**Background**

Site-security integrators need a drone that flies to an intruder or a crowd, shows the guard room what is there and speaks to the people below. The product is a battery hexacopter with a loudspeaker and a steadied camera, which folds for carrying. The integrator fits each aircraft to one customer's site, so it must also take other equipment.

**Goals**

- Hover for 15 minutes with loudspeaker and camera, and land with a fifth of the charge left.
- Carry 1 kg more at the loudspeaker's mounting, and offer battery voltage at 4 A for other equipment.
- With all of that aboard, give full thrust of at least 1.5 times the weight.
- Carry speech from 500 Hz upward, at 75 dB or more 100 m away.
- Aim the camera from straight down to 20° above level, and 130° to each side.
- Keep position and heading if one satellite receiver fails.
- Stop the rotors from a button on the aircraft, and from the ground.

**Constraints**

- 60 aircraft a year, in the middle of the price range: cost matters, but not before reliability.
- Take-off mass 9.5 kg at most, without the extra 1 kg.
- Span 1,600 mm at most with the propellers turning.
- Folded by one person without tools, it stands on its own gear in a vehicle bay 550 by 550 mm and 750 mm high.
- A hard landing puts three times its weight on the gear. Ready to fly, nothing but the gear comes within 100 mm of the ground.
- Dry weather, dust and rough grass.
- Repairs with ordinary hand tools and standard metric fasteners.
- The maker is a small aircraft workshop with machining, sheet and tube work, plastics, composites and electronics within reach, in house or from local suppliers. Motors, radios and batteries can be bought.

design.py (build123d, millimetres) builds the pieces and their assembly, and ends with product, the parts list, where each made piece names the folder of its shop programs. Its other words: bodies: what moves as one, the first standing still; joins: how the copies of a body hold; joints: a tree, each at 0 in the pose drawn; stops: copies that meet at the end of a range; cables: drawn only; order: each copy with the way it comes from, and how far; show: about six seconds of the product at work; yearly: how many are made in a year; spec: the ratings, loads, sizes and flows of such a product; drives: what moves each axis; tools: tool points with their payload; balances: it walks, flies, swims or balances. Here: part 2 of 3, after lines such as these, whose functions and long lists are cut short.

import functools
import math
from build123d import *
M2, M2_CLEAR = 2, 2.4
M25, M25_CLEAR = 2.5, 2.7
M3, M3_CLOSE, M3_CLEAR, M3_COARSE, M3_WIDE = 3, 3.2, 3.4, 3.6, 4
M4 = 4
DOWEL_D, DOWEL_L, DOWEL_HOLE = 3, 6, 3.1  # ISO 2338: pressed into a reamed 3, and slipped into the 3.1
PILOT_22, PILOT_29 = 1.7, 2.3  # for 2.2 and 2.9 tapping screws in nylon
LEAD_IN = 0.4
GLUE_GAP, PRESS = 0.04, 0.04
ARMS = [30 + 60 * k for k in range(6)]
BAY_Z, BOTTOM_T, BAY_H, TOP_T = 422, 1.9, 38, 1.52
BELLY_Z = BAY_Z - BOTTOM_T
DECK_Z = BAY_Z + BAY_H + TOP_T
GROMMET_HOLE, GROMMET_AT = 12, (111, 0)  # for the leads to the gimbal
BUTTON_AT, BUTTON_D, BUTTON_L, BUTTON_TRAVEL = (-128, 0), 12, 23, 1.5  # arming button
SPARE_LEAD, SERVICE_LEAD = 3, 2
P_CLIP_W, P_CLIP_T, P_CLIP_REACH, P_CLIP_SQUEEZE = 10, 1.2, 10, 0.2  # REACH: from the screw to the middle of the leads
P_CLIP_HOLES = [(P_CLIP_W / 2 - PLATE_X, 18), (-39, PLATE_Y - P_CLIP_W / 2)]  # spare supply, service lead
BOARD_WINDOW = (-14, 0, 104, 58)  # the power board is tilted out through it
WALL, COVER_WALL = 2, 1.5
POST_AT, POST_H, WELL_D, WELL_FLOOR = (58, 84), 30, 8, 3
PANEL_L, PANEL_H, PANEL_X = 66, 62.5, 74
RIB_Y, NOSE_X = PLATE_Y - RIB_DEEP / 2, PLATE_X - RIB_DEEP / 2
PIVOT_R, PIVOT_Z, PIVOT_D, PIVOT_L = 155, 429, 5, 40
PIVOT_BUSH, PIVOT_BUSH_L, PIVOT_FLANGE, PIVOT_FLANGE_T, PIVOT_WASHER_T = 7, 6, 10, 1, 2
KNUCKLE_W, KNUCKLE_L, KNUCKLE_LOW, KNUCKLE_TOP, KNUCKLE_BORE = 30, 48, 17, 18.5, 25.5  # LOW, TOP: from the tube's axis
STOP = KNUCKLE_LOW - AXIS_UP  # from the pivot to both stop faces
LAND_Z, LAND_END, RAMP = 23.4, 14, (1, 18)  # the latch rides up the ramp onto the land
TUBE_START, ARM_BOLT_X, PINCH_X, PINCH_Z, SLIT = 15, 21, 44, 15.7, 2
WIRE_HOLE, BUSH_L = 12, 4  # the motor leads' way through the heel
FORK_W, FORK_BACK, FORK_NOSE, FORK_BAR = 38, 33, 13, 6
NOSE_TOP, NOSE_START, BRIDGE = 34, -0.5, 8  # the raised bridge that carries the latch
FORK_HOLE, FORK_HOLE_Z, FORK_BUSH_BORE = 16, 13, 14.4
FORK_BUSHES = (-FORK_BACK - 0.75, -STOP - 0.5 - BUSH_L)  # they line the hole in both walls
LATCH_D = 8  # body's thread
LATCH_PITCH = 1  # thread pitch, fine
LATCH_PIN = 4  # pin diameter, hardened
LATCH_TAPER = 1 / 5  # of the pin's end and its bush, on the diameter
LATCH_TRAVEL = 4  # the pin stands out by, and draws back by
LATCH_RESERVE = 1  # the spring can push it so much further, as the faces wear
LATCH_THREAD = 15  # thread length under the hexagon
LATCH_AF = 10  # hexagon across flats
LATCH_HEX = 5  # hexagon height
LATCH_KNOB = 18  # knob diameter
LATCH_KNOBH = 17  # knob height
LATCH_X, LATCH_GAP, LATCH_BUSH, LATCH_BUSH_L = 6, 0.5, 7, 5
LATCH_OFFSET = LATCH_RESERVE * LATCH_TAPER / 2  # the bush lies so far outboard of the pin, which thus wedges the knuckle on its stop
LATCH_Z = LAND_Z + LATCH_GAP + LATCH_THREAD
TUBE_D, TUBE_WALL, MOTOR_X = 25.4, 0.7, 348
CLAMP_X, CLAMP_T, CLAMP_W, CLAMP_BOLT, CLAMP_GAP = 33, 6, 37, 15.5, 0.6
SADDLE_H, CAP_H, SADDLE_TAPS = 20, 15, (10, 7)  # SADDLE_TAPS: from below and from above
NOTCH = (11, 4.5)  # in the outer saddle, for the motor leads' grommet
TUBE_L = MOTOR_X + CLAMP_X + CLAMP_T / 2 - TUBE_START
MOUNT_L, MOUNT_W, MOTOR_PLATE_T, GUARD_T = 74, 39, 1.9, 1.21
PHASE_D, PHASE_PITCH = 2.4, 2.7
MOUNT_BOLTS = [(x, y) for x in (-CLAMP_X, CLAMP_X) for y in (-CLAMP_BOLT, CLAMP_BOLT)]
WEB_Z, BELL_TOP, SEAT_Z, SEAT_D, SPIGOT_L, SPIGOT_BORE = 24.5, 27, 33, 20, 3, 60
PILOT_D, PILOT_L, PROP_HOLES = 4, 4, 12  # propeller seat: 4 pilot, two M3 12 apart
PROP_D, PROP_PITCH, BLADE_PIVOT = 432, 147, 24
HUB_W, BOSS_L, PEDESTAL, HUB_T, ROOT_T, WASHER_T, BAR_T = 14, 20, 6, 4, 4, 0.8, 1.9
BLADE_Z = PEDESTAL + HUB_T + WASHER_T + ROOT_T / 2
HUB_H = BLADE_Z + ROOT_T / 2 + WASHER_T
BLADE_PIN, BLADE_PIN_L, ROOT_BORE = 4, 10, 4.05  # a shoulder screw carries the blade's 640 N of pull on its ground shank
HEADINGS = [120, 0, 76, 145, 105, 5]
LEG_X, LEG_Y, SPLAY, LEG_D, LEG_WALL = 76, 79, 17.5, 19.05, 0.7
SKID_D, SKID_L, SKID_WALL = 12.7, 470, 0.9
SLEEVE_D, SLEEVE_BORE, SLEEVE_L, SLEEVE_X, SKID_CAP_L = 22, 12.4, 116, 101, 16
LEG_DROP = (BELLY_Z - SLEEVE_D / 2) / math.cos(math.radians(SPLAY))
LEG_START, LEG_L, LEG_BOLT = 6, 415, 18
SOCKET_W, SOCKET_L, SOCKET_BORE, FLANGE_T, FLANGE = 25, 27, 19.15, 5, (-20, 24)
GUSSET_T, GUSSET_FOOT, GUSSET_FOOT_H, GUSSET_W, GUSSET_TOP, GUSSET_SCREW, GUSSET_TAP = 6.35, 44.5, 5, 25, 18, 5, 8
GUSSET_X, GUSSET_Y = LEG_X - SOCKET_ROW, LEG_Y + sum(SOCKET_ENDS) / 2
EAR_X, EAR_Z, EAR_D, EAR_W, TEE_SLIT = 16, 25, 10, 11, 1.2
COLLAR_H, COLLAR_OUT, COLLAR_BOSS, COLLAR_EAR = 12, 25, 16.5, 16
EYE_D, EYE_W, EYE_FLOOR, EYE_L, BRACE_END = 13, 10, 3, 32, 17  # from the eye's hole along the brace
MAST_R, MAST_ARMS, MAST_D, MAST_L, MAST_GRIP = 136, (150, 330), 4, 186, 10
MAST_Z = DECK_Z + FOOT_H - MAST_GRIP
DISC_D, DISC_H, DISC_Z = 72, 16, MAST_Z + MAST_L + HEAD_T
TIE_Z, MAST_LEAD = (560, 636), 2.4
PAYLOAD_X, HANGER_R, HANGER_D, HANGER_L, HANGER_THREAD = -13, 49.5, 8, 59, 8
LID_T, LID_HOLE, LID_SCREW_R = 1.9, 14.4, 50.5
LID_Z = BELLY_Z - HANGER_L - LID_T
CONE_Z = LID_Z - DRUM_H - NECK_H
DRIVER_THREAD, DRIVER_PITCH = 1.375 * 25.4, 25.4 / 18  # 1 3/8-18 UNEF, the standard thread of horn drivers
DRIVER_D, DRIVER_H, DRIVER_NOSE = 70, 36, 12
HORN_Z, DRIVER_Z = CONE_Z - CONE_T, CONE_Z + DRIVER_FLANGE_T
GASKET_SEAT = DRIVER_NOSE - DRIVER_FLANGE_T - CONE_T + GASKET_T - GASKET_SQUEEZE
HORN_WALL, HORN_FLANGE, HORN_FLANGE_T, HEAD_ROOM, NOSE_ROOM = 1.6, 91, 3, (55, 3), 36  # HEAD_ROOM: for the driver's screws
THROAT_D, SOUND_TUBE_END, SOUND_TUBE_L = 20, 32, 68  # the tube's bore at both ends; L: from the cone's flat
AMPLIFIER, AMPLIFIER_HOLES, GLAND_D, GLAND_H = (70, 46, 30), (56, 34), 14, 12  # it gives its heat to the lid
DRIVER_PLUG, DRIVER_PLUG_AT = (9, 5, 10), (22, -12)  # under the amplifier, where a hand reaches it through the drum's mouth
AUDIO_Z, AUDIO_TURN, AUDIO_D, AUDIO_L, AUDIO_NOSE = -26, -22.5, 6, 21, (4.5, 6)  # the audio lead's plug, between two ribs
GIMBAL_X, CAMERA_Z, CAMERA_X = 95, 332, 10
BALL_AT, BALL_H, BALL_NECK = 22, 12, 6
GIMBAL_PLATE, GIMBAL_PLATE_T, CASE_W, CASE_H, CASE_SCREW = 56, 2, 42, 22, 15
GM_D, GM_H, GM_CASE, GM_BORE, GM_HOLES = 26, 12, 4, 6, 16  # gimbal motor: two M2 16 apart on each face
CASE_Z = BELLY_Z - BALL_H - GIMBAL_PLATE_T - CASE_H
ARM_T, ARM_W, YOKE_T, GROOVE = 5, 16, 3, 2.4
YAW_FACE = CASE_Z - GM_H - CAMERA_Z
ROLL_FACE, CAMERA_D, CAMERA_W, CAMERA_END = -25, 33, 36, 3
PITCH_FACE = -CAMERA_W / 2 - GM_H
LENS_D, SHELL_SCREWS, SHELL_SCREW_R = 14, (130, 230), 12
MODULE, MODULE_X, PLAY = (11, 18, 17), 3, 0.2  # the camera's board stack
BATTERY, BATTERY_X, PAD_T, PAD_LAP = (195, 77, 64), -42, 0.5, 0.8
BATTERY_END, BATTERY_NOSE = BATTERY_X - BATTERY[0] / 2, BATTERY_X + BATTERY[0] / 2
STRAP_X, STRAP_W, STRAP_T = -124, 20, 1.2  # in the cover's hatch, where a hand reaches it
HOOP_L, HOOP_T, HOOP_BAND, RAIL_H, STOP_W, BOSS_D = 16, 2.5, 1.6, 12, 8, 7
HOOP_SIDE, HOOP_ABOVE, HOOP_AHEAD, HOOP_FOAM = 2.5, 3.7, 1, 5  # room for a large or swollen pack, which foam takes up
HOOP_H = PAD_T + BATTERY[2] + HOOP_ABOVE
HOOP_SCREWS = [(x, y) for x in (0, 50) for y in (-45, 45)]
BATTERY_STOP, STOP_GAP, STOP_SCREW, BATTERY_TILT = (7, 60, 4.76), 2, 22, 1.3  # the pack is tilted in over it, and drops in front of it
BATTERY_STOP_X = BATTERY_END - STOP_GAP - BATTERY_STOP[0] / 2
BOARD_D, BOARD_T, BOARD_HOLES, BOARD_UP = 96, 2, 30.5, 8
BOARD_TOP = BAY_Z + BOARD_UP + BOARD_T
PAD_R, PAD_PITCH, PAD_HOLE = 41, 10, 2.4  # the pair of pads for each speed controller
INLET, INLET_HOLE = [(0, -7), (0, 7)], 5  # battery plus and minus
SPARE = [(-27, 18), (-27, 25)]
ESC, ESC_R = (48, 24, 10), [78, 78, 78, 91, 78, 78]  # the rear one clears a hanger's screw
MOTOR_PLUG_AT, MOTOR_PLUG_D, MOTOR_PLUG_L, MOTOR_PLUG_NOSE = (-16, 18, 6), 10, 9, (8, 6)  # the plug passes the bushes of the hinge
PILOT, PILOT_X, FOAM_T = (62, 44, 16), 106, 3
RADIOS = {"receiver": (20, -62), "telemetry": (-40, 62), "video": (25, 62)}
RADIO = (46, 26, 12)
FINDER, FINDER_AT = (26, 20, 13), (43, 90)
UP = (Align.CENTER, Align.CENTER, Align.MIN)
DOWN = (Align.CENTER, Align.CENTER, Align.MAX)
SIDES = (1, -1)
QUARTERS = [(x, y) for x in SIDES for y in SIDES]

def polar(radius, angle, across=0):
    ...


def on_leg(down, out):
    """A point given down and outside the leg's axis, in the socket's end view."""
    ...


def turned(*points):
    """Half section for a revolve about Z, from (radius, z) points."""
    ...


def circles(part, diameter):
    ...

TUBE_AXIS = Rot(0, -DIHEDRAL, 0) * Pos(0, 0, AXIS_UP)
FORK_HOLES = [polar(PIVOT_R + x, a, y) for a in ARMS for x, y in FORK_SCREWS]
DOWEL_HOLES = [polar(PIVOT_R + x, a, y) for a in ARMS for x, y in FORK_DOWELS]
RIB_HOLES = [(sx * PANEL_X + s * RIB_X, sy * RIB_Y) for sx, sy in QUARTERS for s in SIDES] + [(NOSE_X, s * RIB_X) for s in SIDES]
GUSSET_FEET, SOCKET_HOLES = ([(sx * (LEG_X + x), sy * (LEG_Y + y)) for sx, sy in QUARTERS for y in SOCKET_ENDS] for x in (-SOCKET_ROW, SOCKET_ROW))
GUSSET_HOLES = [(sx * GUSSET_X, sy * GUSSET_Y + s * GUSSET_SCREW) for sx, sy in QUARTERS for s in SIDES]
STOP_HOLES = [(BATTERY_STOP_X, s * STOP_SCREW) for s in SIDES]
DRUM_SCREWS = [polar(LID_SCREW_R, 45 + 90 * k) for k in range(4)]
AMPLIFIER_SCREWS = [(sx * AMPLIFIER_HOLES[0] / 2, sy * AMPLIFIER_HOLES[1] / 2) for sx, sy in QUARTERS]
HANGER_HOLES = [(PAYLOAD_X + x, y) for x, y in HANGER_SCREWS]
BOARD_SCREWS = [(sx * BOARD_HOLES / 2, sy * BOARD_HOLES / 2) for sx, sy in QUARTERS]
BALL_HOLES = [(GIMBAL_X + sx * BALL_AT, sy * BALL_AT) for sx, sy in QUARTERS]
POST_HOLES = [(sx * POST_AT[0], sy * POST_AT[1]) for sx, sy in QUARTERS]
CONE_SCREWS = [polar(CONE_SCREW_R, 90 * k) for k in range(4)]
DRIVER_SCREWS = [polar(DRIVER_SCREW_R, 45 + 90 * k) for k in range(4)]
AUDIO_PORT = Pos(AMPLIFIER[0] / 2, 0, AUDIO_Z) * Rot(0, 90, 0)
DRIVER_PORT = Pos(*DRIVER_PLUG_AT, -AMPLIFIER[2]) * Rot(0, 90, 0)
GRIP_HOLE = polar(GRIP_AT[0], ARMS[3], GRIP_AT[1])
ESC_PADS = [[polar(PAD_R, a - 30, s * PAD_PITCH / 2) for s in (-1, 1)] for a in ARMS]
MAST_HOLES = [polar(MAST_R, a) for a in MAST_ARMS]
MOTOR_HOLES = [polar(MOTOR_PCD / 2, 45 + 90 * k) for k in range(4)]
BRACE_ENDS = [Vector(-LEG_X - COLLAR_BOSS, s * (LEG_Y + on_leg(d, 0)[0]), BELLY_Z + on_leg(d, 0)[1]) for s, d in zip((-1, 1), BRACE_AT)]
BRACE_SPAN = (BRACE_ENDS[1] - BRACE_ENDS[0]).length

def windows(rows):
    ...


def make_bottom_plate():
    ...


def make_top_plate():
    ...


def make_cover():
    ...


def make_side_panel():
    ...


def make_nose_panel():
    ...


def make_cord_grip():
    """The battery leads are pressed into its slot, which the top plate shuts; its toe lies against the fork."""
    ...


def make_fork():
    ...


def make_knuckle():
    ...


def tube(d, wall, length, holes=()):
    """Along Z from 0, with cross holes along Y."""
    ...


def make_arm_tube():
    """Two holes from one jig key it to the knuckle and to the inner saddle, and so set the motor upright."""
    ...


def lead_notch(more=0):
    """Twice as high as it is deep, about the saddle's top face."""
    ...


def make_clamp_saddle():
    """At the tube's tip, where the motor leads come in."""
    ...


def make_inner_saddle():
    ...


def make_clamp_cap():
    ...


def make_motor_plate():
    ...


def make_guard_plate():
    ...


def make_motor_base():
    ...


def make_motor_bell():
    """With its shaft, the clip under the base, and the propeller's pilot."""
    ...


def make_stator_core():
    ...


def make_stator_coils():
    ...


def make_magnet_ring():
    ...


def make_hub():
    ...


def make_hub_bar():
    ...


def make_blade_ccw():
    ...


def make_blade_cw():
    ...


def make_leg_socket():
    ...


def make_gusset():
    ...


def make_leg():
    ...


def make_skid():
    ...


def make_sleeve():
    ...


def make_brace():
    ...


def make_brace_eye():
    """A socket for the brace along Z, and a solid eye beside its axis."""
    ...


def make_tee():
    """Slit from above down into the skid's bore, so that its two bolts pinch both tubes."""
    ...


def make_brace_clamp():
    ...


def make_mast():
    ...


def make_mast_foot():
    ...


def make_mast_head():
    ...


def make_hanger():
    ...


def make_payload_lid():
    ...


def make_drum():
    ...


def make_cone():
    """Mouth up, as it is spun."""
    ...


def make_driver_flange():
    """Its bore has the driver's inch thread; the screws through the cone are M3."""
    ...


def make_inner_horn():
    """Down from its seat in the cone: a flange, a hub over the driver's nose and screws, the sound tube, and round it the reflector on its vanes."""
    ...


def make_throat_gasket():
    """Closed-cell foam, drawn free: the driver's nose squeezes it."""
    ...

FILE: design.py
# ======== Gimbal
def motor_seat():
    """Holes for a gimbal motor: its bore and two screws."""
    with BuildSketch() as holes:
        Circle(GM_BORE / 2)
        with GridLocations(0, GM_HOLES, 1, 2):
            Circle(M2_CLEAR / 2)
    return holes.sketch


def make_gimbal_plate():
    with BuildPart() as plate:
        with BuildSketch():
            RectangleRounded(GIMBAL_PLATE, GIMBAL_PLATE, GIMBAL_PLATE / 2 - BALL_AT)
        extrude(amount=GIMBAL_PLATE_T)
        for pitch, d in ((BALL_AT, BALL_NECK), (CASE_SCREW, M2_CLEAR)):
            with GridLocations(2 * pitch, 2 * pitch, 2, 2):
                Hole(d / 2)
        with Locations((14, 0)):
            Hole(4)  # for the leads
    return plate.part


def make_gimbal_case():
    with BuildPart() as case:
        with BuildSketch():
            RectangleRounded(CASE_W, CASE_W, 11)
        extrude(amount=CASE_H)
        chamfer(case.edges().group_by(Axis.Z)[0], 1.5)
        with BuildSketch(Plane.XY.offset(YOKE_T)):
            RectangleRounded(CASE_W - 2 * WALL, CASE_W - 2 * WALL, 11 - WALL)
            with GridLocations(2 * CASE_SCREW, 2 * CASE_SCREW, 2, 2):
                Circle(3, mode=Mode.SUBTRACT)
        extrude(amount=CASE_H, mode=Mode.SUBTRACT)
        with Locations((0, 0, CASE_H)), GridLocations(2 * CASE_SCREW, 2 * CASE_SCREW, 2, 2):
            Hole(PILOT_22 / 2, 9)
        extrude(motor_seat(), YOKE_T, mode=Mode.SUBTRACT)
    return case.part


def make_yaw_arm():
    back, under = ROLL_FACE - ARM_T, YAW_FACE - ARM_T
    with BuildPart() as arm:
        with BuildSketch(Plane.XZ) as side:
            Polygon((0, YAW_FACE), (back, YAW_FACE), (back, 0), (ROLL_FACE, 0), (ROLL_FACE, under), (0, under), align=None)
            fillet(side.vertices().sort_by_distance((back, YAW_FACE))[0], 15)
            fillet(side.vertices().sort_by_distance((ROLL_FACE, under))[0], 15 - ARM_T)
        extrude(amount=ARM_W / 2, both=True)
        for face in (Plane.XY.offset(under), Plane.YZ.offset(back)):
            with BuildSketch(face):
                Circle(GM_D / 2)
            extrude(amount=ARM_T)
            extrude(face * motor_seat(), ARM_T, mode=Mode.SUBTRACT)
        with BuildSketch(Plane.XZ):  # cable way: a groove under the pad, then a slot through the bend
            Polygon((0, under), (0, under + 3), (-GM_D / 2 - 2, under + 3), (back, YAW_FACE), (back, GM_D / 2 + 1), (ROLL_FACE, GM_D / 2 + 1), align=None)
        extrude(amount=GROOVE / 2, both=True, mode=Mode.SUBTRACT)
    return arm.part


def make_roll_yoke():
    back, outside = ROLL_FACE + GM_H, PITCH_FACE - YOKE_T
    with BuildPart() as yoke:
        with BuildSketch() as plan:
            Polygon((back, 0), (back, outside), (CAMERA_X, outside), (CAMERA_X, PITCH_FACE), (back + YOKE_T, PITCH_FACE), (back + YOKE_T, 0), align=None)
            fillet(plan.vertices().sort_by_distance((back, outside))[0], 7)
            fillet(plan.vertices().sort_by_distance((back + YOKE_T, PITCH_FACE))[0], 7 - YOKE_T)
        extrude(amount=ARM_W / 2, both=True)
        for face in (Plane.YZ.offset(back), Plane((CAMERA_X, PITCH_FACE, 0), (1, 0, 0), (0, -1, 0))):
            with BuildSketch(face):
                Circle(GM_D / 2)
            extrude(amount=YOKE_T)
            extrude(face * motor_seat(), YOKE_T, mode=Mode.SUBTRACT)
        with Locations((back + 1, 0, 0)):  # cable way: a groove, then a slot through the corner
            Box(YOKE_T, -PITCH_FACE, GROOVE, align=(Align.MIN, Align.MAX, Align.CENTER), mode=Mode.SUBTRACT)
        with Locations((back, outside, 0)):
            Box(9, 12, GROOVE, align=(Align.MIN, Align.MIN, Align.CENTER), mode=Mode.SUBTRACT)
    return yoke.part


def camera_shell(inner):
    """Half a barrel along Z from its seam; the lens looks along +X, and the camera is shut in between the halves."""
    half = CAMERA_W / 2
    with BuildPart() as shell:
        Cylinder(CAMERA_D / 2, half, align=UP)
        fillet(shell.edges().group_by(Axis.Z)[-1], 2 if inner else 4)
        with BuildSketch(Plane.YZ):
            Circle(LENS_D / 2 + WALL)
        extrude(amount=CAMERA_D / 2 + 3)
        split(bisect_by=Plane.XY)
        with BuildSketch():
            Circle(CAMERA_D / 2 - WALL)
            with Locations(*[polar(SHELL_SCREW_R, a) for a in SHELL_SCREWS]):
                Circle(3, mode=Mode.SUBTRACT)
        extrude(amount=half - CAMERA_END, mode=Mode.SUBTRACT)
        with BuildSketch(Plane.XY.offset(half - CAMERA_END)):  # cradle
            with Locations((MODULE_X + 4, 0)):
                Rectangle(7, MODULE[2] + 2 * WALL)
            if not inner:
                with Locations((MODULE_X - MODULE[0] / 2, 0)):
                    Rectangle(2 * WALL, 10)
        extrude(amount=-10)
        with Locations((MODULE_X, 0, 0)):
            Box(MODULE[0] + PLAY, MODULE[2] + PLAY, MODULE[1] + PLAY, mode=Mode.SUBTRACT)
        with Locations(Rot(0, 90, 0)):
            Cylinder((LENS_D + PLAY) / 2, CAMERA_D, align=UP, mode=Mode.SUBTRACT)
        if inner:
            extrude(Plane.XY.offset(half) * motor_seat(), -CAMERA_END, mode=Mode.SUBTRACT)
        with Locations(*[polar(SHELL_SCREW_R, a) for a in SHELL_SCREWS]):
            if inner:
                Hole(PILOT_22 / 2, 8)
            else:
                with Locations((0, 0, half)):
                    CounterBoreHole(M2_CLEAR / 2, 2.3, half - 3)
    return shell.part


def make_camera_shell():
    return camera_shell(True)


def make_camera_cap():
    return camera_shell(False)


# ======== Electrics
def make_power_board():
    with BuildPart() as board:
        Cylinder(BOARD_D / 2, BOARD_T, align=UP)
        for holes, d in ((BOARD_SCREWS, M3_CLOSE), (INLET, INLET_HOLE), (sum(ESC_PADS, SPARE), PAD_HOLE)):
            with Locations(*holes):
                Hole(d / 2)
    return board.part


def pad(length, width, thick):
    with BuildPart() as part:
        with BuildSketch():
            RectangleRounded(length, width, 3)
        extrude(amount=thick)
    return part.part


def make_battery_pad():
    """It lies under the whole pack, and laps the edge of the plate's window."""
    x, y, length, width = BOARD_WINDOW
    with BuildPart() as part:
        add(pad(BATTERY[0] + 2 * PAD_LAP, BATTERY[1], PAD_T))
        extrude(windows([(x - BATTERY_X, y, length - 2 * PAD_LAP, width - 2 * PAD_LAP)]), PAD_T, mode=Mode.SUBTRACT)
    return part.part


def make_battery_hoop():
    """The battery slides in from the rear, under the hoop and along its rails to two stops."""
    wide, front = BATTERY[1] + 2 * HOOP_SIDE, BATTERY_NOSE + HOOP_AHEAD
    with BuildPart() as hoop:
        Box(HOOP_L, wide + 2 * HOOP_T, HOOP_H + HOOP_BAND, align=UP)
        fillet(hoop.edges().filter_by(Axis.X).group_by(Axis.Z)[-1], HOOP_BAND)
        with BuildSketch():
            Rectangle(front + HOOP_T, wide + 2 * HOOP_T, align=(Align.MIN, Align.CENTER))
            Rectangle(front + HOOP_T, wide - 2 * STOP_W, align=(Align.MIN, Align.CENTER), mode=Mode.SUBTRACT)
            with Locations(*HOOP_SCREWS):
                Circle(BOSS_D / 2)
        extrude(amount=RAIL_H)
        with Locations((front, 0, 0)):
            Box(BATTERY[0], wide, HOOP_H, align=(Align.MAX, Align.CENTER, Align.MIN), mode=Mode.SUBTRACT)
        mouth = hoop.edges().group_by(Axis.X)[0].filter_by(Axis.Z).filter_by(lambda e: abs(e.center().Y) < wide / 2 + 0.1)
        chamfer(mouth, 1)
        with Locations(*HOOP_SCREWS):
            Hole(PILOT_29 / 2, 10)
    return hoop.part


def make_hoop_pad():
    """Drawn free: the pack squeezes it by a quarter."""
    return pad(HOOP_L - 2, BATTERY[1] - 12, HOOP_FOAM)


def make_battery_stop():
    with BuildPart() as stop:
        add(pad(*BATTERY_STOP))
        with GridLocations(0, 2 * STOP_SCREW, 1, 2):
            Hole(M3 / 2)
    return stop.part


def make_pilot_pad():
    return pad(PILOT[0] - 4, PILOT[1] - 4, FOAM_T)


# ======== Bought parts
def cap_screw(d, length):
    """ISO 4762"""
    head, key = {2: (3.8, 1.5), 2.5: (4.5, 2), 3: (5.5, 2.5)}[d]
    with BuildPart() as screw:
        Cylinder(d / 2, length, align=DOWN)
        Cylinder(head / 2, d, align=UP)
        with BuildSketch(Plane.XY.offset(d)):
            RegularPolygon(key / 2, 6, major_radius=False)
        extrude(amount=-0.55 * d, mode=Mode.SUBTRACT)
    return screw.part


def button_screw(length):
    """ISO 7380, M3"""
    with BuildPart() as screw:
        revolve(turned((0, -length), (1.5, -length), (1.5, 0), (2.85, 0), (2.85, 0.4), (1.4, 1.65), (0, 1.65)), Axis.Z)
        with BuildSketch(Plane.XY.offset(1.65)):
            RegularPolygon(1, 6, major_radius=False)
        extrude(amount=-1.1, mode=Mode.SUBTRACT)
    return screw.part


def tapping_screw(d, length):
    r, high = 0.95 * d, 0.83 * d
    with BuildPart() as screw:
        revolve(turned((0, -length), (0.1 * d, -length), (d / 2, 0.8 * d - length), (d / 2, 0), (r, 0), (r, 0.55 * high), (0.65 * r, high), (0, high)), Axis.Z)
        with Locations(*[Pos(0, 0, high) * Rot(0, 0, a) for a in (0, 90)]):
            Box(d, 0.2 * d, high, mode=Mode.SUBTRACT)
    return screw.part


def grub_screw(length):
    with BuildPart() as screw:
        revolve(turned((0, -length), (1.1, -length), (1.5, 0.4 - length), (1.5, 0), (0, 0)), Axis.Z)
        with BuildSketch():
            RegularPolygon(0.75, 6, major_radius=False)
        extrude(amount=-1.5, mode=Mode.SUBTRACT)
    return screw.part


def make_lock_nut(d=M3):
    """ISO 10511"""
    flats, hexagon, collar, high = {3: (5.5, 2.4, 5.2, 4), 4: (7, 3.2, 6.6, 5)}[d]
    with BuildPart() as nut:
        with BuildSketch():
            RegularPolygon(flats / 2, 6, major_radius=False)
        extrude(amount=hexagon)
        Cylinder(collar / 2, high, align=UP)
        Hole(d / 2)
    return nut.part


def ring(bore, outside, high):
    return tube(outside, (outside - bore) / 2, high)


def make_dowel():
    with BuildPart() as dowel:
        Cylinder(DOWEL_D / 2, DOWEL_L, align=UP)
        chamfer(circles(dowel, DOWEL_D), 0.3)
    return dowel.part


SHOULDER_SCREWS = {4: (M3, 7, 2.2, 1.5, 7, 3, 2), 5: (M4, 8, 3, 2, 9, 4, 2.5)}  # thread and its length, neck and its length, head and its height, key


def shoulder_screw(d, length):
    """From the end of its shoulder."""
    size, tip, neck, neck_l, head, high, key = SHOULDER_SCREWS[d]
    r = (d - 0.02) / 2
    with BuildPart() as screw:
        revolve(turned((0, -tip), (size / 2 - 0.3, -tip), (size / 2, 0.3 - tip), (size / 2, -neck_l), (neck / 2, -neck_l), (neck / 2, 0), (r - 0.15, 0), (r, 0.15),
                       (r, length), (head / 2, length), (head / 2, length + high - 0.3), (head / 2 - 0.3, length + high), (0, length + high)), Axis.Z)
        with BuildSketch(Plane.XY.offset(length + high)):
            RegularPolygon(key / 2, 6, major_radius=False)
        extrude(amount=-high / 2, mode=Mode.SUBTRACT)
    return screw.part


def make_pivot_bush():
    bore, seat = PIVOT_D / 2 + 0.02, (PIVOT_BUSH + PRESS) / 2
    with BuildPart() as bush:
        revolve(turned((bore, PIVOT_FLANGE_T), (bore, -PIVOT_BUSH_L), (seat - LEAD_IN, -PIVOT_BUSH_L), (seat, LEAD_IN - PIVOT_BUSH_L), (seat, 0),
                       (PIVOT_FLANGE / 2, 0), (PIVOT_FLANGE / 2, PIVOT_FLANGE_T)), Axis.Z)
    return bush.part


def make_latch_bush():
    mouth, seat = (LATCH_PIN - LATCH_GAP * LATCH_TAPER) / 2 + LATCH_OFFSET, (LATCH_BUSH + PRESS) / 2
    with BuildPart() as bush:
        revolve(turned((mouth, 0), (mouth - LATCH_BUSH_L * LATCH_TAPER / 2, -LATCH_BUSH_L), (seat - LEAD_IN, -LATCH_BUSH_L), (seat, LEAD_IN - LATCH_BUSH_L), (seat, 0)), Axis.Z)
    return bush.part


def make_latch_body():
    with BuildPart() as body:
        Cylinder(LATCH_D / 2, LATCH_THREAD, align=(Align.CENTER, Align.CENTER, Align.MAX))
        chamfer(body.edges().group_by(Axis.Z)[0], 0.6 * LATCH_PITCH)
        with BuildSketch():
            RegularPolygon(LATCH_AF / 2, 6, major_radius=False)
        extrude(amount=LATCH_HEX)
        Cylinder(LATCH_PIN / 2 + 0.03, 4 * LATCH_THREAD, mode=Mode.SUBTRACT)
    return body.part


def make_latch_plunger():
    low, r = LATCH_HEX + LATCH_RESERVE, LATCH_KNOB / 2  # the knob's underside
    with BuildPart() as plunger:
        with Locations((0, 0, -LATCH_THREAD)):
            Cylinder(LATCH_PIN / 2, LATCH_THREAD + low + 1, align=UP)
            Cone((LATCH_PIN - LATCH_TRAVEL * LATCH_TAPER) / 2, LATCH_PIN / 2, LATCH_TRAVEL, align=DOWN)
        chamfer(plunger.edges().group_by(Axis.Z)[0], 0.08 * LATCH_PIN)
        with BuildSketch(Plane.XZ):
            with BuildLine():
                neck = Spline((0.62 * r, low), (0.94 * r, low + 0.55 * LATCH_KNOBH), tangents=((-0.1, 1), (1, 0.9)))
                rim = ThreePointArc(neck @ 1, (r, low + 0.65 * LATCH_KNOBH), (0.93 * r, low + 0.76 * LATCH_KNOBH))
                crown = Spline(rim @ 1, (0, low + LATCH_KNOBH), tangents=((-0.6, 0.5), (-1, 0)))
                Polyline(crown @ 1, (0, low), neck @ 0)
            make_face()
        revolve(axis=Axis.Z)
    return plunger.part


def make_skid_cap():
    r, bore = SKID_D / 2, SLEEVE_BORE / 2
    with BuildPart() as cap:
        revolve(turned((0, 0), (bore, 0), (bore, 2 - SKID_CAP_L), (r + 1.5, 2 - SKID_CAP_L), (r + 1.5, 1), (r + 0.5, 2), (0, 2)), Axis.Z)
    return cap.part


def make_antenna():
    with BuildPart() as disc:
        Cylinder(DISC_D / 2, DISC_H - 3, align=UP)
        fillet(disc.edges().group_by(Axis.Z)[0], 3)
        with Locations((0, 0, DISC_H - 3)):
            Cone(DISC_D / 2, DISC_D / 2 - 9, 3, align=UP)
        fillet(circles(disc, DISC_D).group_by(Axis.Z)[-1], 5)
    return disc.part


def make_cable_tie():
    with BuildPart() as tie:
        with BuildSketch():
            with Locations((MAST_LEAD / 2, 0)):
                SlotOverall(MAST_D + MAST_LEAD + 2.4, MAST_D + 2)
            with Locations((-MAST_D / 2 - 3, 0)):
                Rectangle(5, 4.6)
            Circle((MAST_D - 0.1) / 2, mode=Mode.SUBTRACT)
            with Locations((MAST_D / 2 + MAST_LEAD / 2 - 0.1, 0)):
                Circle(MAST_LEAD / 2 + 0.2, mode=Mode.SUBTRACT)
        extrude(amount=2.5)
    return tie.part


def p_clip(d, count):
    """About its screw, shut on so many leads that lie side by side along Y."""
    wide, high = count * d - P_CLIP_SQUEEZE, d - P_CLIP_SQUEEZE
    with BuildPart() as clip:
        with BuildSketch(Plane.YZ):
            with Locations((-P_CLIP_REACH, 0)):
                Rectangle(P_CLIP_REACH + P_CLIP_W / 2, 2 * P_CLIP_T, align=Align.MIN)
            with Locations((-P_CLIP_REACH, P_CLIP_T + high / 2)):
                SlotOverall(wide + 2 * P_CLIP_T, high + 2 * P_CLIP_T)
                SlotOverall(wide, high, mode=Mode.SUBTRACT)
            with Locations((-P_CLIP_REACH, P_CLIP_T)):
                Rectangle(P_CLIP_REACH + P_CLIP_W / 2, 0.1, align=Align.MIN, mode=Mode.SUBTRACT)  # its legs spread to take the leads
        extrude(amount=P_CLIP_W / 2, both=True)
        Hole(M3_CLEAR / 2)
    return clip.part


def make_horn_driver():
    """From its shoulder; the diaphragm lies behind the bore."""
    with BuildPart() as unit:
        Cylinder(DRIVER_D / 2, DRIVER_H, align=UP)
        chamfer(circles(unit, DRIVER_D), 2)
        Cylinder(DRIVER_THREAD / 2, DRIVER_NOSE, align=DOWN)
        chamfer(unit.edges().group_by(Axis.Z)[0], 1)
        Cylinder(THROAT_D / 2, DRIVER_NOSE, align=DOWN, mode=Mode.SUBTRACT)
    return unit.part


def make_audio_plug():
    with BuildPart() as body:
        Cylinder(AUDIO_D / 2, AUDIO_L, align=UP)
        chamfer(body.edges().group_by(Axis.Z)[-1], 0.8)
        with BuildSketch():
            Circle(AUDIO_NOSE[0] / 2)
            with Locations((AUDIO_NOSE[0] / 2, 0)):
                Rectangle(1, AUDIO_NOSE[0], mode=Mode.SUBTRACT)  # its key
        extrude(amount=-AUDIO_NOSE[1])
    return body.part

def make_amplifier():
    plugs = [AUDIO_PORT * make_audio_plug(), DRIVER_PORT * plug(DRIVER_PLUG, True)]
    with BuildPart() as unit:
        Box(*AMPLIFIER, align=DOWN)
        chamfer(unit.edges().filter_by(Axis.Z), 2)
        Cylinder(GLAND_D / 2, GLAND_H, align=UP)  # the gland of its supply leads, which centres it in the lid
        chamfer(unit.edges().group_by(Axis.Z)[-1], 1)
        with Locations(*AMPLIFIER_SCREWS):
            Hole(M3 / 2, 8)
        add(plugs, mode=Mode.SUBTRACT)  # its two sockets
    return unit.part


def make_damper_ball():
    neck, low, high = BALL_NECK / 2, -BALL_H - GIMBAL_PLATE_T, BOTTOM_T
    with BuildPart() as ball:
        with BuildSketch(Plane.XZ):
            with BuildLine():
                Polyline((4.5, 0), (neck, 0), (neck, high), (4, high), (neck, high + 2), (1.5, high + 2), (1.5, low - 2), (neck, low - 2), (4, low), (neck, low), (neck, -BALL_H), (4.5, -BALL_H))
                ThreePointArc((4.5, -BALL_H), (6.5, -BALL_H / 2), (4.5, 0))
            make_face()
        revolve(axis=Axis.Z)
    return ball.part


def gimbal_motor_part(z0, z1, face):
    with BuildPart() as part:
        with Locations((0, 0, z0)):
            Cylinder(GM_D / 2, z1 - z0, align=UP)
        chamfer(part.edges().filter_by(GeomType.CIRCLE), 0.4)
        Hole(GM_BORE / 2, 2 * GM_H)
        with Locations((0, 0, face)), GridLocations(0, GM_HOLES, 1, 2):
            Hole(M2 / 2, 3.6)
    return part.part


def make_gimbal_stator():
    return gimbal_motor_part(0, GM_CASE, 0)


def make_gimbal_rotor():
    return gimbal_motor_part(GM_CASE + 0.1, GM_H, GM_H)


def make_camera():
    with BuildPart() as camera:
        with Locations((MODULE_X, 0, 0)):
            Box(*MODULE)
        with BuildSketch(Plane.YZ):
            Circle(LENS_D / 2)
        extrude(amount=CAMERA_D / 2 + 5)
        with Locations(Pos(CAMERA_D / 2 + 5, 0, 0) * Rot(0, 90, 0)):
            Cone(4, 6, 1.5, align=DOWN, mode=Mode.SUBTRACT)
    return camera.part


def cased(length, width, high, edge=1.5):
    with BuildPart() as case:
        Box(length, width, high, align=UP)
        chamfer(case.edges().filter_by(Axis.Z), edge)
    return case.part


def make_battery():
    with BuildPart() as pack:
        Box(*BATTERY, align=UP)
        fillet(pack.edges().filter_by(Axis.X), 4)
    return pack.part


def make_strap():
    low, high = -TOP_T, PAD_T + BATTERY[2]
    with BuildPart() as strap:
        with BuildSketch(Plane.YZ) as loop:
            with Locations((0, (low + high) / 2)):
                Rectangle(BATTERY[1] + 2 * STRAP_T, high - low + 2 * STRAP_T)
                fillet(loop.vertices().group_by(Axis.Y)[-1], 4 + STRAP_T)
        extrude(amount=STRAP_W / 2, both=True)
        with BuildSketch(Plane.YZ) as room:
            with Locations((0, (low + high) / 2)):
                Rectangle(BATTERY[1], high - low)
                fillet(room.vertices().group_by(Axis.Y)[-1], 4)
        extrude(amount=STRAP_W / 2, both=True, mode=Mode.SUBTRACT)
    return strap.part


def motor_plug_nose():
    with BuildSketch() as nose:
        Circle(MOTOR_PLUG_NOSE[0] / 2)
        with Locations((MOTOR_PLUG_NOSE[0] / 2, 0)):
            Rectangle(2, MOTOR_PLUG_NOSE[0], mode=Mode.SUBTRACT)  # its key
    return nose.sketch


def make_speed_controller():
    socket = Plane(MOTOR_PLUG_AT, (1, 0, 0), (0, 1, 0))
    with BuildPart() as unit:
        Box(*ESC, align=UP)
        with Locations((0, 0, ESC[2])), GridLocations(0, 4, 1, 5):
            Box(ESC[0] - 14, 2, 5, mode=Mode.SUBTRACT)  # heat sink
        with Locations(socket):
            Cylinder(MOTOR_PLUG_D / 2 + 0.5, MOTOR_PLUG_D, align=DOWN)
        extrude(socket * motor_plug_nose(), -MOTOR_PLUG_NOSE[1], mode=Mode.SUBTRACT)
    return unit.part


def make_motor_plug():
    with BuildPart() as body:
        Cylinder(MOTOR_PLUG_D / 2, MOTOR_PLUG_L, align=UP)
        extrude(motor_plug_nose(), -MOTOR_PLUG_NOSE[1])
    return body.part


def make_range_finder():
    with BuildPart() as unit:
        add(cased(*FINDER))
        with Locations((0, 0, FINDER[2])), GridLocations(FINDER[0] / 2, 0, 2, 1):
            Hole(4.5, 1)  # its two lenses
    return unit.part


def make_flight_controller():
    with BuildPart() as unit:
        add(cased(*PILOT, edge=3))
        with Locations((0, 0, PILOT[2])), GridLocations(14, 26, 4, 2):
            Box(10, 4.5, 8, mode=Mode.SUBTRACT)  # keyed sockets
    return unit.part


def make_radio():
    with BuildPart() as unit:
        add(cased(*RADIO))
        with Locations((-RADIO[0] / 2 + 6, 6 - RADIO[1] / 2, RADIO[2])):
            Cylinder(3, 24, align=UP)  # stub aerial
    return unit.part


def make_arming_switch():
    r = BUTTON_D / 2
    with BuildPart() as switch:
        revolve(turned((0, -18), (r - 1, -18), (r - 1, -12), (r, -12), (r, 0), (r + 1, 0), (r + 1, 0.7), (r, 1.5), (4.6, 1.5), (4.6, -2.6), (0, -2.6)), Axis.Z)
        with Locations((0, 0, -BUTTON_L)), GridLocations(0, 2, 1, 2):
            Box(2.2, 0.5, 5, align=UP)  # solder tabs
    return switch.part


def make_arming_button():
    with BuildPart() as button:
        revolve(turned((0, -1), (4.5, -1), (4.5, 1.5), (4.2, 1.8), (0, 1.8)), Axis.Z)
    return button.part


def thin_nut(d, flats, high):
    with BuildPart() as nut:
        with BuildSketch():
            RegularPolygon(flats / 2, 6, major_radius=False)
        extrude(amount=high)
        Hole(d / 2)
    return nut.part


def make_grommet():
    with BuildPart() as grommet:
        revolve(turned((4, -2), (5.8, -2), (7, 0), (GROMMET_HOLE / 2, 0), (GROMMET_HOLE / 2, BOTTOM_T), (8, BOTTOM_T), (8, BOTTOM_T + 1.5), (4, BOTTOM_T + 1.5)), Axis.Z)
    return grommet.part


def make_tube_grommet():
    plug = TUBE_D / 2 - TUBE_WALL + 0.25
    with BuildPart() as grommet:
        revolve(turned((8, 1.5), (7, 0.5), (7, -1), (plug - 2, -1), (plug - 2, -5), (plug - 0.5, -5), (plug, -4), (plug, 0), (TUBE_D / 2, 0), (TUBE_D / 2, 1.5)), Axis.Z)
    return grommet.part


def make_saddle_grommet():
    with BuildPart() as grommet:
        extrude(lead_notch(1.2), CLAMP_T / 2 + 1, both=True)
        Box(CLAMP_T, CLAMP_W, 2 * SADDLE_H, align=UP, mode=Mode.SUBTRACT)
        extrude(lead_notch(), CLAMP_T / 2, both=True)
        split(bisect_by=Plane.XY.offset(SADDLE_H), keep=Keep.BOTTOM)
        with BuildSketch(Plane.YZ):
            with Locations((0, SADDLE_H - NOTCH[1] / 2)):
                SlotCenterToCenter(2 * PHASE_PITCH, PHASE_D + 0.2)
        extrude(amount=CLAMP_T, both=True, mode=Mode.SUBTRACT)
    return grommet.part


MAIN, XT60, SERVICE, BALANCE = (26, 13, 24), (16, 8, 16), (26, 8, 17), (24, 6, 9)  # length of a half, thickness, width


def plug(size, male):
    """Half of a keyed two-pole plug, along X from its mating face."""
    length, thick, wide = size
    with BuildPart() as half:
        with BuildSketch(Plane.YZ) as face:
            Rectangle(thick, wide)
            chamfer(face.vertices().group_by(Axis.Y)[-1], thick / 4)
        extrude(amount=length)
        with Locations((length / 3, 0, -1)), GridLocations(0, thick, 1, 2):
            Box(length / 3, 1, wide / 2, mode=Mode.SUBTRACT)  # grip
        with BuildSketch(Plane.YZ):
            with GridLocations(0, wide / 2, 1, 2):
                Circle(thick / 5)
        extrude(amount=-length / 3 if male else length / 3 + 0.5, mode=Mode.ADD if male else Mode.SUBTRACT)
    return half.part


# ======== Where everything goes
FLIP = Rot(180, 0, 0)
TO_X, TO_Y = Rot(0, 90, 0), Rot(-90, 0, 0)  # these turn +Z to +X and to +Y
WORLD = Location()
HINGE = [Rot(0, 0, a) * Pos(PIVOT_R, 0, PIVOT_Z) for a in ARMS]
ARM = [h * TUBE_AXIS for h in HINGE]
MOUNT = [a * Pos(MOTOR_X, 0, 0) for a in ARM]
MOTOR = [m * Pos(0, 0, SADDLE_H + MOTOR_PLATE_T) for m in MOUNT]
ROTOR = [m * Rot(0, 0, h - a) for m, h, a in zip(MOTOR, HEADINGS, ARMS)]
HUB = [r * Pos(0, 0, SEAT_Z) for r in ROTOR]
BLADE = [h * Rot(0, 0, a) * Pos(BLADE_PIVOT, 0, BLADE_Z) for h in HUB for a in (0, 180)]
SOCKET = [Pos(sx * LEG_X, sy * LEG_Y, BELLY_Z) * Rot(0, 0, 90 - 90 * sy) for sx, sy in QUARTERS]
LEG = [s * Rot(SPLAY, 0, 0) for s in SOCKET]
TEE = [leg * Pos(0, 0, -LEG_DROP) for leg in LEG]
SKID = [Pos(0, s * (LEG_Y + on_leg(LEG_DROP, 0)[0]), SLEEVE_D / 2) for s in SIDES]
SKID_END = [s * Rot(0, 90 * way, 0) for s in SKID for way in SIDES]
BRACE_CLAMP = [Pos(-LEG_X, e.Y, e.Z) * Rot(turn, 0, 0) for e, turn in zip(BRACE_ENDS, (-SPLAY, 180 + SPLAY))]
BRACE = Plane(BRACE_ENDS[0], Vector(-1, 0, 0).cross(BRACE_ENDS[1] - BRACE_ENDS[0]), BRACE_ENDS[1] - BRACE_ENDS[0]).location
BRACE_EYE = [BRACE, BRACE * Pos(0, 0, BRACE_SPAN) * Rot(0, 180, 0)]
PANEL = [Pos(sx * PANEL_X, sy * RIB_Y, BAY_Z) * Rot(0, 0, 90 - 90 * sy) for sx, sy in QUARTERS]
NOSE_PANEL = Pos(NOSE_X, 0, BAY_Z) * Rot(0, 0, -90)
MAST = [Pos(x, y, 0) * Rot(0, 0, ARMS[-1]) for x, y in MAST_HOLES]
PAYLOAD = Pos(PAYLOAD_X, 0, LID_Z)
AMP = PAYLOAD * Rot(0, 0, AUDIO_TURN)
GIMBAL = Pos(GIMBAL_X, 0, CAMERA_Z)
CAMERA = GIMBAL * Pos(CAMERA_X, 0, 0)
GIMBAL_MOTOR = [Pos(GIMBAL_X, 0, CASE_Z) * FLIP, GIMBAL * Pos(ROLL_FACE, 0, 0) * Plane.YZ.location, CAMERA * Pos(0, PITCH_FACE, 0) * TO_Y]
CONTROLLER = [Rot(0, 0, a - 30) * Pos(r, 0, BAY_Z) for a, r in zip(ARMS, ESC_R)]
MOTOR_PLUG = [c * Pos(MOTOR_PLUG_AT) * TO_Y for c in CONTROLLER]
MAIN_PLUG = Pos(-172, -31, 407) * Rot(0, 0, ARMS[-1])
BALANCE_PLUG = Pos(-184, -23, 425) * Rot(0, 0, ARMS[-1])
PAYLOAD_PLUG = Pos(-37, -121, 396) * Rot(0, 55, 0) * Rot(90, 0, 0)
SPARE_PLUG = Pos(-222, 40, 310) * Rot(0, -56, 0) * Rot(20, 0, 0)
SERVICE_PLUG = Pos(-76, 157, 324) * Rot(0, 0, -90) * Rot(0, -50, 0) * Rot(90, 0, 0)
SPARE_SIZE = (38, 11, 23)
SPARE_CLIP, SERVICE_CLIP = (Pos(x, y, BAY_Z) * Rot(0, 0, a) for (x, y), a in zip(P_CLIP_HOLES, (180, 90)))


def at(points, z, turn=WORLD):
    return [Pos(x, y, z) * turn for x, y in points]


def each(frames, *places):
    return [frame * place for frame in frames for place in places]


if __name__ == "__main__":
    button6, button8, lock_nut = button_screw(6), button_screw(8), make_lock_nut()
    tapping29, tapping22 = tapping_screw(2.9, 9.5), tapping_screw(2.2, 9.5)
    cap16, hub, hub_bar = cap_screw(M3, 16), make_hub(), make_hub_bar()
    dowel, pivot_nut = make_dowel(), make_lock_nut(M4)
    cap_m2, long_m2, radio = cap_screw(M2, 6), cap_screw(M2, 8), make_radio()
    motor_screws = [Pos(0, s * GM_HOLES / 2, 0) for s in SIDES]

    def copies(piece, places):
        return [place * piece for place in places]

    assembly = Compound(children=[
        Pos(0, 0, BELLY_Z) * make_bottom_plate(),  # Bottom plate-1
        Pos(0, 0, DECK_Z - TOP_T) * make_top_plate(),  # Top plate-1
        WORLD * make_cover(),  # Cover-1
        *copies(make_side_panel(), PANEL),  # Side panel
        NOSE_PANEL * make_nose_panel(),  # Nose panel-1
        *copies(tapping29, at(RIB_HOLES, BELLY_Z, FLIP)),  # Panel screw
        *copies(ring(M3, 6, POST_H), at(POST_HOLES, DECK_Z)),  # Cover post
        *copies(button8, at(POST_HOLES, DECK_Z - TOP_T, FLIP)),  # Post screw
        *copies(button8, at(POST_HOLES, DECK_Z + POST_H + WELL_FLOOR)),  # Cover screw
        *copies(make_fork(), HINGE),  # Fork
        *copies(dowel, at(DOWEL_HOLES, BELLY_Z)),  # Fork dowel
        *copies(ring(FORK_BUSH_BORE, FORK_HOLE - GLUE_GAP, BUSH_L), each(HINGE, *[Pos(x, 0, FORK_HOLE_Z) * TO_X for x in FORK_BUSHES])),  # Fork bush
        *copies(button8, at(FORK_HOLES, BELLY_Z, FLIP)),  # Lower fork screw
        *copies(button8, at(FORK_HOLES, DECK_Z)),  # Upper fork screw
        *copies(shoulder_screw(PIVOT_D, PIVOT_L), each(HINGE, Pos(0, FORK_W / 2 + PIVOT_WASHER_T - PIVOT_L, 0) * TO_Y)),  # Pivot pin
        *copies(ring(PIVOT_D + 0.3, PIVOT_FLANGE, PIVOT_WASHER_T), each(HINGE, *[Rot(-90 * s, 0, 0) * Pos(0, 0, FORK_W / 2) for s in SIDES])),  # Pivot washer
        *copies(pivot_nut, each(HINGE, Rot(90, 0, 0) * Pos(0, 0, FORK_W / 2 + PIVOT_WASHER_T))),  # Pivot nut
        *copies(make_pivot_bush(), each(HINGE, *[Rot(-90 * s, 0, 0) * Pos(0, 0, KNUCKLE_W / 2) for s in SIDES])),  # Pivot bush
        *copies(make_latch_body(), each(HINGE, Pos(LATCH_X, 0, LATCH_Z))),  # Latch body
        *copies(make_latch_plunger(), each(HINGE, Pos(LATCH_X, 0, LATCH_Z))),  # Latch pin
        *copies(thin_nut(LATCH_D, 13, 4), each(HINGE, Pos(LATCH_X, 0, NOSE_TOP) * Rot(0, 0, 30))),  # Latch nut
        *copies(make_knuckle(), HINGE),  # Knuckle
        *copies(make_latch_bush(), each(HINGE, Pos(LATCH_X + LATCH_OFFSET, 0, LAND_Z))),  # Latch bush
        *copies(make_arm_tube(), each(ARM, Pos(TUBE_START, 0, 0) * TO_X)),  # Arm tube
        *copies(make_tube_grommet(), each(ARM, Pos(TUBE_START + TUBE_L, 0, 0) * TO_X)),  # Tube grommet
        *copies(ring(WIRE_HOLE - 1, WIRE_HOLE - GLUE_GAP, BUSH_L), each(ARM, *[Pos(x, 0, 0) * TO_X for x in (1 - STOP, TUBE_START - BUSH_L)])),  # Lead bush
        *copies(button6, each(ARM, Pos(ARM_BOLT_X, 0, -KNUCKLE_LOW) * FLIP)),  # Arm bolt
        *copies(cap_screw(M25, 25), each(ARM, Pos(PINCH_X, KNUCKLE_W / 2, PINCH_Z) * TO_Y)),  # Pinch screw
        *copies(make_clamp_saddle(), each(MOUNT, Pos(CLAMP_X, 0, 0))),  # Clamp saddle
        *copies(make_inner_saddle(), each(MOUNT, Pos(-CLAMP_X, 0, 0))),  # Inner saddle
        *copies(dowel, each(MOUNT, Pos(-CLAMP_X, 0, TUBE_D / 2 - TUBE_WALL - LEAD_IN))),  # Saddle dowel
        *copies(make_saddle_grommet(), each(MOUNT, Pos(CLAMP_X, 0, 0))),  # Saddle grommet
        *copies(make_clamp_cap(), each(MOUNT, *[Pos(s * CLAMP_X, 0, 0) * FLIP for s in SIDES])),  # Clamp cap
        *copies(make_motor_plate(), each(MOUNT, Pos(0, 0, SADDLE_H))),  # Motor plate
        *copies(make_guard_plate(), each(MOUNT, Pos(0, 0, -CAP_H - GUARD_T))),  # Guard plate
        *copies(cap_screw(M3, 25), each(MOUNT, *at(MOUNT_BOLTS, -CAP_H - GUARD_T, FLIP))),  # Mount bolt
        *copies(button8, each(MOTOR, *at(MOUNT_BOLTS, 0))),  # Motor plate screw
        *copies(button6, each(MOUNT, *at(MOTOR_HOLES, SADDLE_H, FLIP))),  # Motor screw
        *copies(make_motor_base(), MOTOR),  # Motor base
        *copies(make_stator_core(), MOTOR),  # Stator core
        *copies(make_stator_coils(), MOTOR),  # Stator coils
        *copies(make_motor_bell(), ROTOR),  # Motor bell
        *copies(make_magnet_ring(), ROTOR),  # Magnet ring
        *copies(hub, HUB[0::2]),  # Red hub
        *copies(hub, HUB[1::2]),  # Black hub
        *copies(hub_bar, each(HUB[0::2], Pos(0, 0, HUB_H))),  # Red hub bar
        *copies(hub_bar, each(HUB[1::2], Pos(0, 0, HUB_H))),  # Black hub bar
        *copies(cap_screw(M3, 25), each(HUB, *[Pos(s * PROP_HOLES / 2, 0, HUB_H + BAR_T) for s in SIDES])),  # Hub screw
        *copies(make_blade_ccw(), [b for k, b in enumerate(BLADE) if k % 4 < 2]),  # Blade CCW
        *copies(make_blade_cw(), [b for k, b in enumerate(BLADE) if k % 4 >= 2]),  # Blade CW
        *copies(ring(BLADE_PIN + 0.3, 9, WASHER_T), each(BLADE, Pos(0, 0, -ROOT_T / 2 - WASHER_T), Pos(0, 0, ROOT_T / 2))),  # Blade washer
        *copies(shoulder_screw(BLADE_PIN, BLADE_PIN_L), each(BLADE, Pos(0, 0, HUB_H + BAR_T - BLADE_PIN_L - BLADE_Z))),  # Blade screw
        *copies(lock_nut, each(BLADE, Pos(0, 0, PEDESTAL - BLADE_Z) * FLIP)),  # Blade nut
        *copies(make_leg_socket(), SOCKET),  # Leg socket
        *copies(button6, at(SOCKET_HOLES, BAY_Z)),  # Socket screw
        *copies(make_gusset(), at([(sx * GUSSET_X, sy * GUSSET_Y) for sx, sy in QUARTERS], BAY_Z)),  # Gusset
        *copies(button_screw(12), at(GUSSET_FEET, BAY_Z + GUSSET_FOOT_H)),  # Lower gusset screw
        *copies(button8, at(GUSSET_HOLES, DECK_Z)),  # Upper gusset screw
        *copies(make_leg(), each(LEG, Pos(0, 0, -LEG_START) * FLIP * Rot(0, 0, 90))),  # Leg
        *copies(cap_screw(M3, 30), each(LEG, Pos(SOCKET_W / 2, 0, -LEG_BOLT) * TO_X)),  # Leg bolt
        *copies(lock_nut, each(LEG, Pos(-SOCKET_W / 2, 0, -LEG_BOLT) * Rot(0, -90, 0))),  # Leg nut
        *copies(make_tee(), TEE),  # Tee
        *copies(cap16, each(TEE, *[Pos(s * EAR_X, EAR_W / 2, EAR_Z) * TO_Y for s in SIDES])),  # Tee bolt
        *copies(lock_nut, each(TEE, *[Pos(s * EAR_X, -EAR_W / 2, EAR_Z) * Rot(90, 0, 0) * Rot(0, 0, 30) for s in SIDES])),  # Tee nut
        *copies(make_skid(), each(SKID, Pos(-SKID_L / 2, 0, 0) * TO_X)),  # Skid
        *copies(make_sleeve(), each(SKID_END, Pos(0, 0, SLEEVE_X))),  # Sleeve
        *copies(make_skid_cap(), each(SKID_END, Pos(0, 0, SKID_L / 2))),  # Skid cap
        BRACE * Pos(0, 0, BRACE_END) * make_brace(),  # Brace-1
        *copies(make_brace_eye(), BRACE_EYE),  # Brace eye
        *copies(make_brace_clamp(), BRACE_CLAMP),  # Brace clamp
        *copies(cap16, each(BRACE_CLAMP, Pos(EAR_W / 2, -COLLAR_EAR, 0) * TO_X)),  # Brace clamp bolt
        *copies(lock_nut, each(BRACE_CLAMP, Pos(-EAR_W / 2, -COLLAR_EAR, 0) * Rot(0, -90, 0))),  # Brace clamp nut
        *copies(tapping_screw(2.9, 13), each(BRACE_EYE, Pos(0, EYE_D / 2 - 0.1, 0) * TO_Y)),  # Brace screw
        *copies(make_mast_foot(), at(MAST_HOLES, DECK_Z)),  # Mast foot
        *copies(button6, at(MAST_HOLES, DECK_Z - TOP_T, FLIP)),  # Foot screw
        *copies(make_mast(), each(MAST, Pos(0, 0, MAST_Z))),  # Mast
        *copies(make_mast_head(), each(MAST, Pos(0, 0, MAST_Z + MAST_L))),  # Mast head
        *copies(grub_screw(3), each(MAST, Pos(0, MAST_D / 2 + 2.95, MAST_Z + MAST_L - MAST_GRIP / 2 - 1) * TO_Y)),  # Head grub screw
        *copies(make_antenna(), each(MAST, Pos(0, 0, DISC_Z))),  # Satellite antenna
        *copies(make_cable_tie(), each(MAST, *[Pos(0, 0, z) for z in TIE_Z])),  # Cable tie
        *copies(make_hanger(), at(HANGER_HOLES, BELLY_Z - HANGER_L)),  # Hanger
        *copies(button8, at(HANGER_HOLES, BAY_Z)),  # Upper hanger screw
        *copies(button8, at(HANGER_HOLES, LID_Z, FLIP)),  # Lower hanger screw
        PAYLOAD * make_payload_lid(),  # Payload lid-1
        AMP * make_amplifier(),  # Amplifier-1
        *copies(button8, each([AMP], *at(AMPLIFIER_SCREWS, LID_T))),  # Amplifier screw
        AMP * AUDIO_PORT * make_audio_plug(),  # Audio plug-1
        AMP * DRIVER_PORT * plug(DRIVER_PLUG, True),  # Driver plug-1
        PAYLOAD * make_drum(),  # Drum-1
        *copies(tapping29, each([PAYLOAD], *at(DRUM_SCREWS, LID_T))),  # Drum screw
        Pos(PAYLOAD_X, 0, CONE_Z) * Rot(0, 0, 90) * FLIP * make_cone(),  # Cone-1
        Pos(PAYLOAD_X, 0, DRIVER_Z) * make_horn_driver(),  # Horn driver-1
        Pos(PAYLOAD_X, 0, CONE_Z) * make_driver_flange(),  # Driver flange-1
        *copies(button_screw(5), each([PAYLOAD], *at(DRIVER_SCREWS, HORN_Z - LID_Z, FLIP))),  # Driver screw
        Pos(PAYLOAD_X, 0, HORN_Z) * make_inner_horn(),  # Inner horn-1
        Pos(PAYLOAD_X, 0, HORN_Z - GASKET_SEAT) * make_throat_gasket(),  # Throat gasket-1
        *copies(tapping_screw(2.9, 13), each([PAYLOAD], *at(CONE_SCREWS, HORN_Z - HORN_FLANGE_T - LID_Z, FLIP))),  # Cone screw
        *copies(make_damper_ball(), at(BALL_HOLES, BELLY_Z)),  # Damper ball
        Pos(GIMBAL_X, 0, CASE_Z + CASE_H) * make_gimbal_plate(),  # Gimbal plate-1
        Pos(GIMBAL_X - 3, 0, CASE_Z + CASE_H) * FLIP * cased(22, 22, 5),  # Gimbal controller-1
        Pos(GIMBAL_X, 0, CASE_Z) * make_gimbal_case(),  # Gimbal case-1
        *copies(tapping22, at([(GIMBAL_X + x * CASE_SCREW, y * CASE_SCREW) for x, y in QUARTERS], BELLY_Z - BALL_H)),  # Case screw
        *copies(make_gimbal_stator(), GIMBAL_MOTOR),  # Gimbal stator
        *copies(make_gimbal_rotor(), GIMBAL_MOTOR),  # Gimbal rotor
        GIMBAL * make_yaw_arm(),  # Yaw arm-1
        GIMBAL * make_roll_yoke(),  # Roll yoke-1
        *copies(cap_m2, each([m * Pos(0, 0, -YOKE_T) * FLIP for m in GIMBAL_MOTOR[0::2]], *motor_screws)),  # Stator screw
        *copies(cap_m2, each([m * Pos(0, 0, GM_H + YOKE_T) for m in GIMBAL_MOTOR[1:]], *motor_screws)),  # Rotor screw
        *copies(long_m2, each([GIMBAL_MOTOR[0] * Pos(0, 0, GM_H + ARM_T), GIMBAL_MOTOR[1] * Pos(0, 0, -ARM_T) * FLIP], *motor_screws)),  # Yaw arm screw
        CAMERA * Rot(90, 0, 0) * make_camera_shell(),  # Camera shell-1
        CAMERA * TO_Y * make_camera_cap(),  # Camera cap-1
        CAMERA * make_camera(),  # Camera-1
        *copies(tapping22, each([CAMERA * TO_Y], *at([polar(SHELL_SCREW_R, a) for a in SHELL_SCREWS], 3))),  # Camera screw
        *copies(ring(M3, 6, BOARD_UP), at(BOARD_SCREWS, BAY_Z)),  # Board spacer
        *copies(button_screw(5), at(BOARD_SCREWS, BELLY_Z, FLIP)),  # Spacer screw
        Pos(0, 0, BAY_Z + BOARD_UP) * make_power_board(),  # Power board-1
        *copies(button6, at(BOARD_SCREWS, BOARD_TOP)),  # Board screw
        *copies(make_speed_controller(), CONTROLLER),  # Speed controller
        *copies(make_motor_plug(), MOTOR_PLUG),  # Motor plug
        Pos(*FINDER_AT, BELLY_Z) * FLIP * make_range_finder(),  # Range finder-1
        Pos(*GROMMET_AT, BELLY_Z) * make_grommet(),  # Grommet-1
        Pos(*GRIP_HOLE, BAY_Z) * Rot(0, 0, ARMS[3]) * make_cord_grip(),  # Cord grip-1
        Pos(*GRIP_HOLE, BELLY_Z) * FLIP * tapping29,  # Grip screw-1
        SPARE_CLIP * p_clip(SPARE_LEAD, 2),  # Spare clip-1
        SERVICE_CLIP * p_clip(SERVICE_LEAD, 1),  # Service clip-1
        *copies(button_screw(12), at(P_CLIP_HOLES, BELLY_Z, FLIP)),  # Clip screw
        *copies(lock_nut, at(P_CLIP_HOLES, BAY_Z + 2 * P_CLIP_T)),  # Clip nut
        Pos(*BUTTON_AT, BELLY_Z) * FLIP * make_arming_switch(),  # Arming switch-1
        Pos(*BUTTON_AT, BELLY_Z) * FLIP * make_arming_button(),  # Arming button-1
        Pos(*BUTTON_AT, BAY_Z) * thin_nut(BUTTON_D, 14, 3),  # Switch nut-1
        Pos(PILOT_X, 0, DECK_Z) * make_pilot_pad(),  # Controller pad-1
        Pos(PILOT_X, 0, DECK_Z + FOAM_T) * make_flight_controller(),  # Flight controller-1
        Pos(*RADIOS["receiver"], DECK_Z) * radio,  # Receiver-1
        Pos(*RADIOS["telemetry"], DECK_Z) * radio,  # Telemetry radio-1
        Pos(*RADIOS["video"], DECK_Z) * radio,  # Video link-1
        Pos(BATTERY_X, 0, DECK_Z) * make_battery_pad(),  # Battery pad-1
        Pos(BATTERY_X, 0, DECK_Z + PAD_T) * make_battery(),  # Battery-1
        Pos(0, 0, DECK_Z) * make_battery_hoop(),  # Battery hoop-1
        *copies(tapping29, at(HOOP_SCREWS, DECK_Z - TOP_T, FLIP)),  # Hoop screw
        Pos(0, 0, DECK_Z + HOOP_H - HOOP_FOAM) * make_hoop_pad(),  # Hoop pad-1
        Pos(BATTERY_STOP_X, 0, DECK_Z) * make_battery_stop(),  # Battery stop-1
        *copies(button6, at(STOP_HOLES, DECK_Z - TOP_T, FLIP)),  # Stop screw
        Pos(STRAP_X, 0, DECK_Z) * make_strap(),  # Battery strap-1

        MAIN_PLUG * plug(MAIN, True),  # Main plug-1
        MAIN_PLUG * Rot(0, 0, 180) * plug(MAIN, False),  # Battery plug-1
        BALANCE_PLUG * cased(*BALANCE, edge=0.5),  # Balance plug-1
        PAYLOAD_PLUG * plug(XT60, True),  # Launcher plug-1
        PAYLOAD_PLUG * Rot(0, 0, 180) * plug(XT60, False),  # Launcher socket-1
        SPARE_PLUG * plug(SPARE_SIZE, False),  # Spare socket-1
        SERVICE_PLUG * plug(SERVICE, False),  # Service socket-1
    ])


# ======== The product
def spot(frame, *point):
    return [round(v, 3) for v in (frame * Pos(*point)).position]


def way(frame, *direction):
    return [round(v, 6) for v in (frame * Pos(*direction)).position - frame.position]


def named(piece, count, first=1):
    return [f"{piece}-{first + k}" for k in range(count)]


def of(k, piece, count=1):
    """The copies of a piece that belong to arm, leg or mast k."""
    return named(piece, count, k * count + 1)


def made(folder, material, finish):
    return {"folder": folder, "material": material, "finish": finish}


def unit(name, material, finish, grams, *threads):
    return {"bought": name, "material": material, "finish": finish, "grams": grams, **({"threads": list(threads)} if threads else {})}


def thread(male, d, pitch, start, end):
    return {"male": male, "d": d, "pitch": pitch, "from": list(start), "to": list(end)}


ALU, STRONG_ALU, LAMINATE, NYLON = "aluminium 6061-T6", "aluminium 7075-T6", "phenolic laminate", "PA12"
BLACK, CARBON, DYED = "black anodised", "#1b1b1d plastic", "#1e1e21 plastic"
# Cap screws are class 12.9; every screw in a tapped hole goes in with medium thread locker
STANDARD = {
    "ISO7380 M3x5": ["Spacer screw", "Driver screw"], "ISO7380 M3x6": ["Motor screw", "Foot screw", "Socket screw", "Board screw", "Arm bolt", "Stop screw"],
    "ISO7380 M3x8": ["Post screw", "Cover screw", "Lower fork screw", "Upper fork screw", "Upper hanger screw", "Lower hanger screw", "Amplifier screw",
                     "Motor plate screw", "Upper gusset screw"], "ISO7380 M3x12": ["Lower gusset screw", "Clip screw"],
    "ISO4762 M2x6": ["Stator screw", "Rotor screw"], "ISO4762 M2x8": ["Yaw arm screw"], "ISO4762 M2.5x25": ["Pinch screw"],
    "ISO4762 M3x16": ["Tee bolt", "Brace clamp bolt"], "ISO4762 M3x25": ["Hub screw", "Mount bolt"], "ISO4762 M3x30": ["Leg bolt"],
    "ISO10511 M3": ["Blade nut", "Leg nut", "Tee nut", "Brace clamp nut", "Clip nut"], "ISO10511 M4": ["Pivot nut"],
    "ISO4026 M3x3": ["Head grub screw"], "ISO2338 3x6": ["Fork dowel", "Saddle dowel"],
    "TAPPING 2.9x9.5": ["Panel screw", "Grip screw", "Hoop screw", "Drum screw"], "TAPPING 2.9x13": ["Brace screw", "Cone screw"], "TAPPING 2.2x9.5": ["Case screw", "Camera screw"],
    "NYLON M4": ["Blade washer"],
}
LATCH = "index plunger M8x1, pin 4 with a 1:5 taper, travel 5, no rest position"
ARMING = "panel push button 12 mm, latching, flush, 2 A"
OUTRUNNER = "brushless outrunner motor 5810, 320 KV, 22.2 V, 18 A and 25 A peak, balanced"
CARBON_BLADE = "folding propeller blade 17 x 5.8, {}, for 7,000 rpm, sold in balanced pairs"
GIMBAL_DRIVE = "brushless gimbal motor 26 x 12, hollow shaft, with magnetic encoder, 12 V, 0.08 N m"
PIECES = {
    "Bottom plate": made("bottom_plate", STRONG_ALU, BLACK), "Top plate": made("top_plate", STRONG_ALU, BLACK),
    "Cover": made("cover", NYLON, "#2a2b30 plastic"), "Side panel": made("side_panel", NYLON, "#2e3238 plastic"),
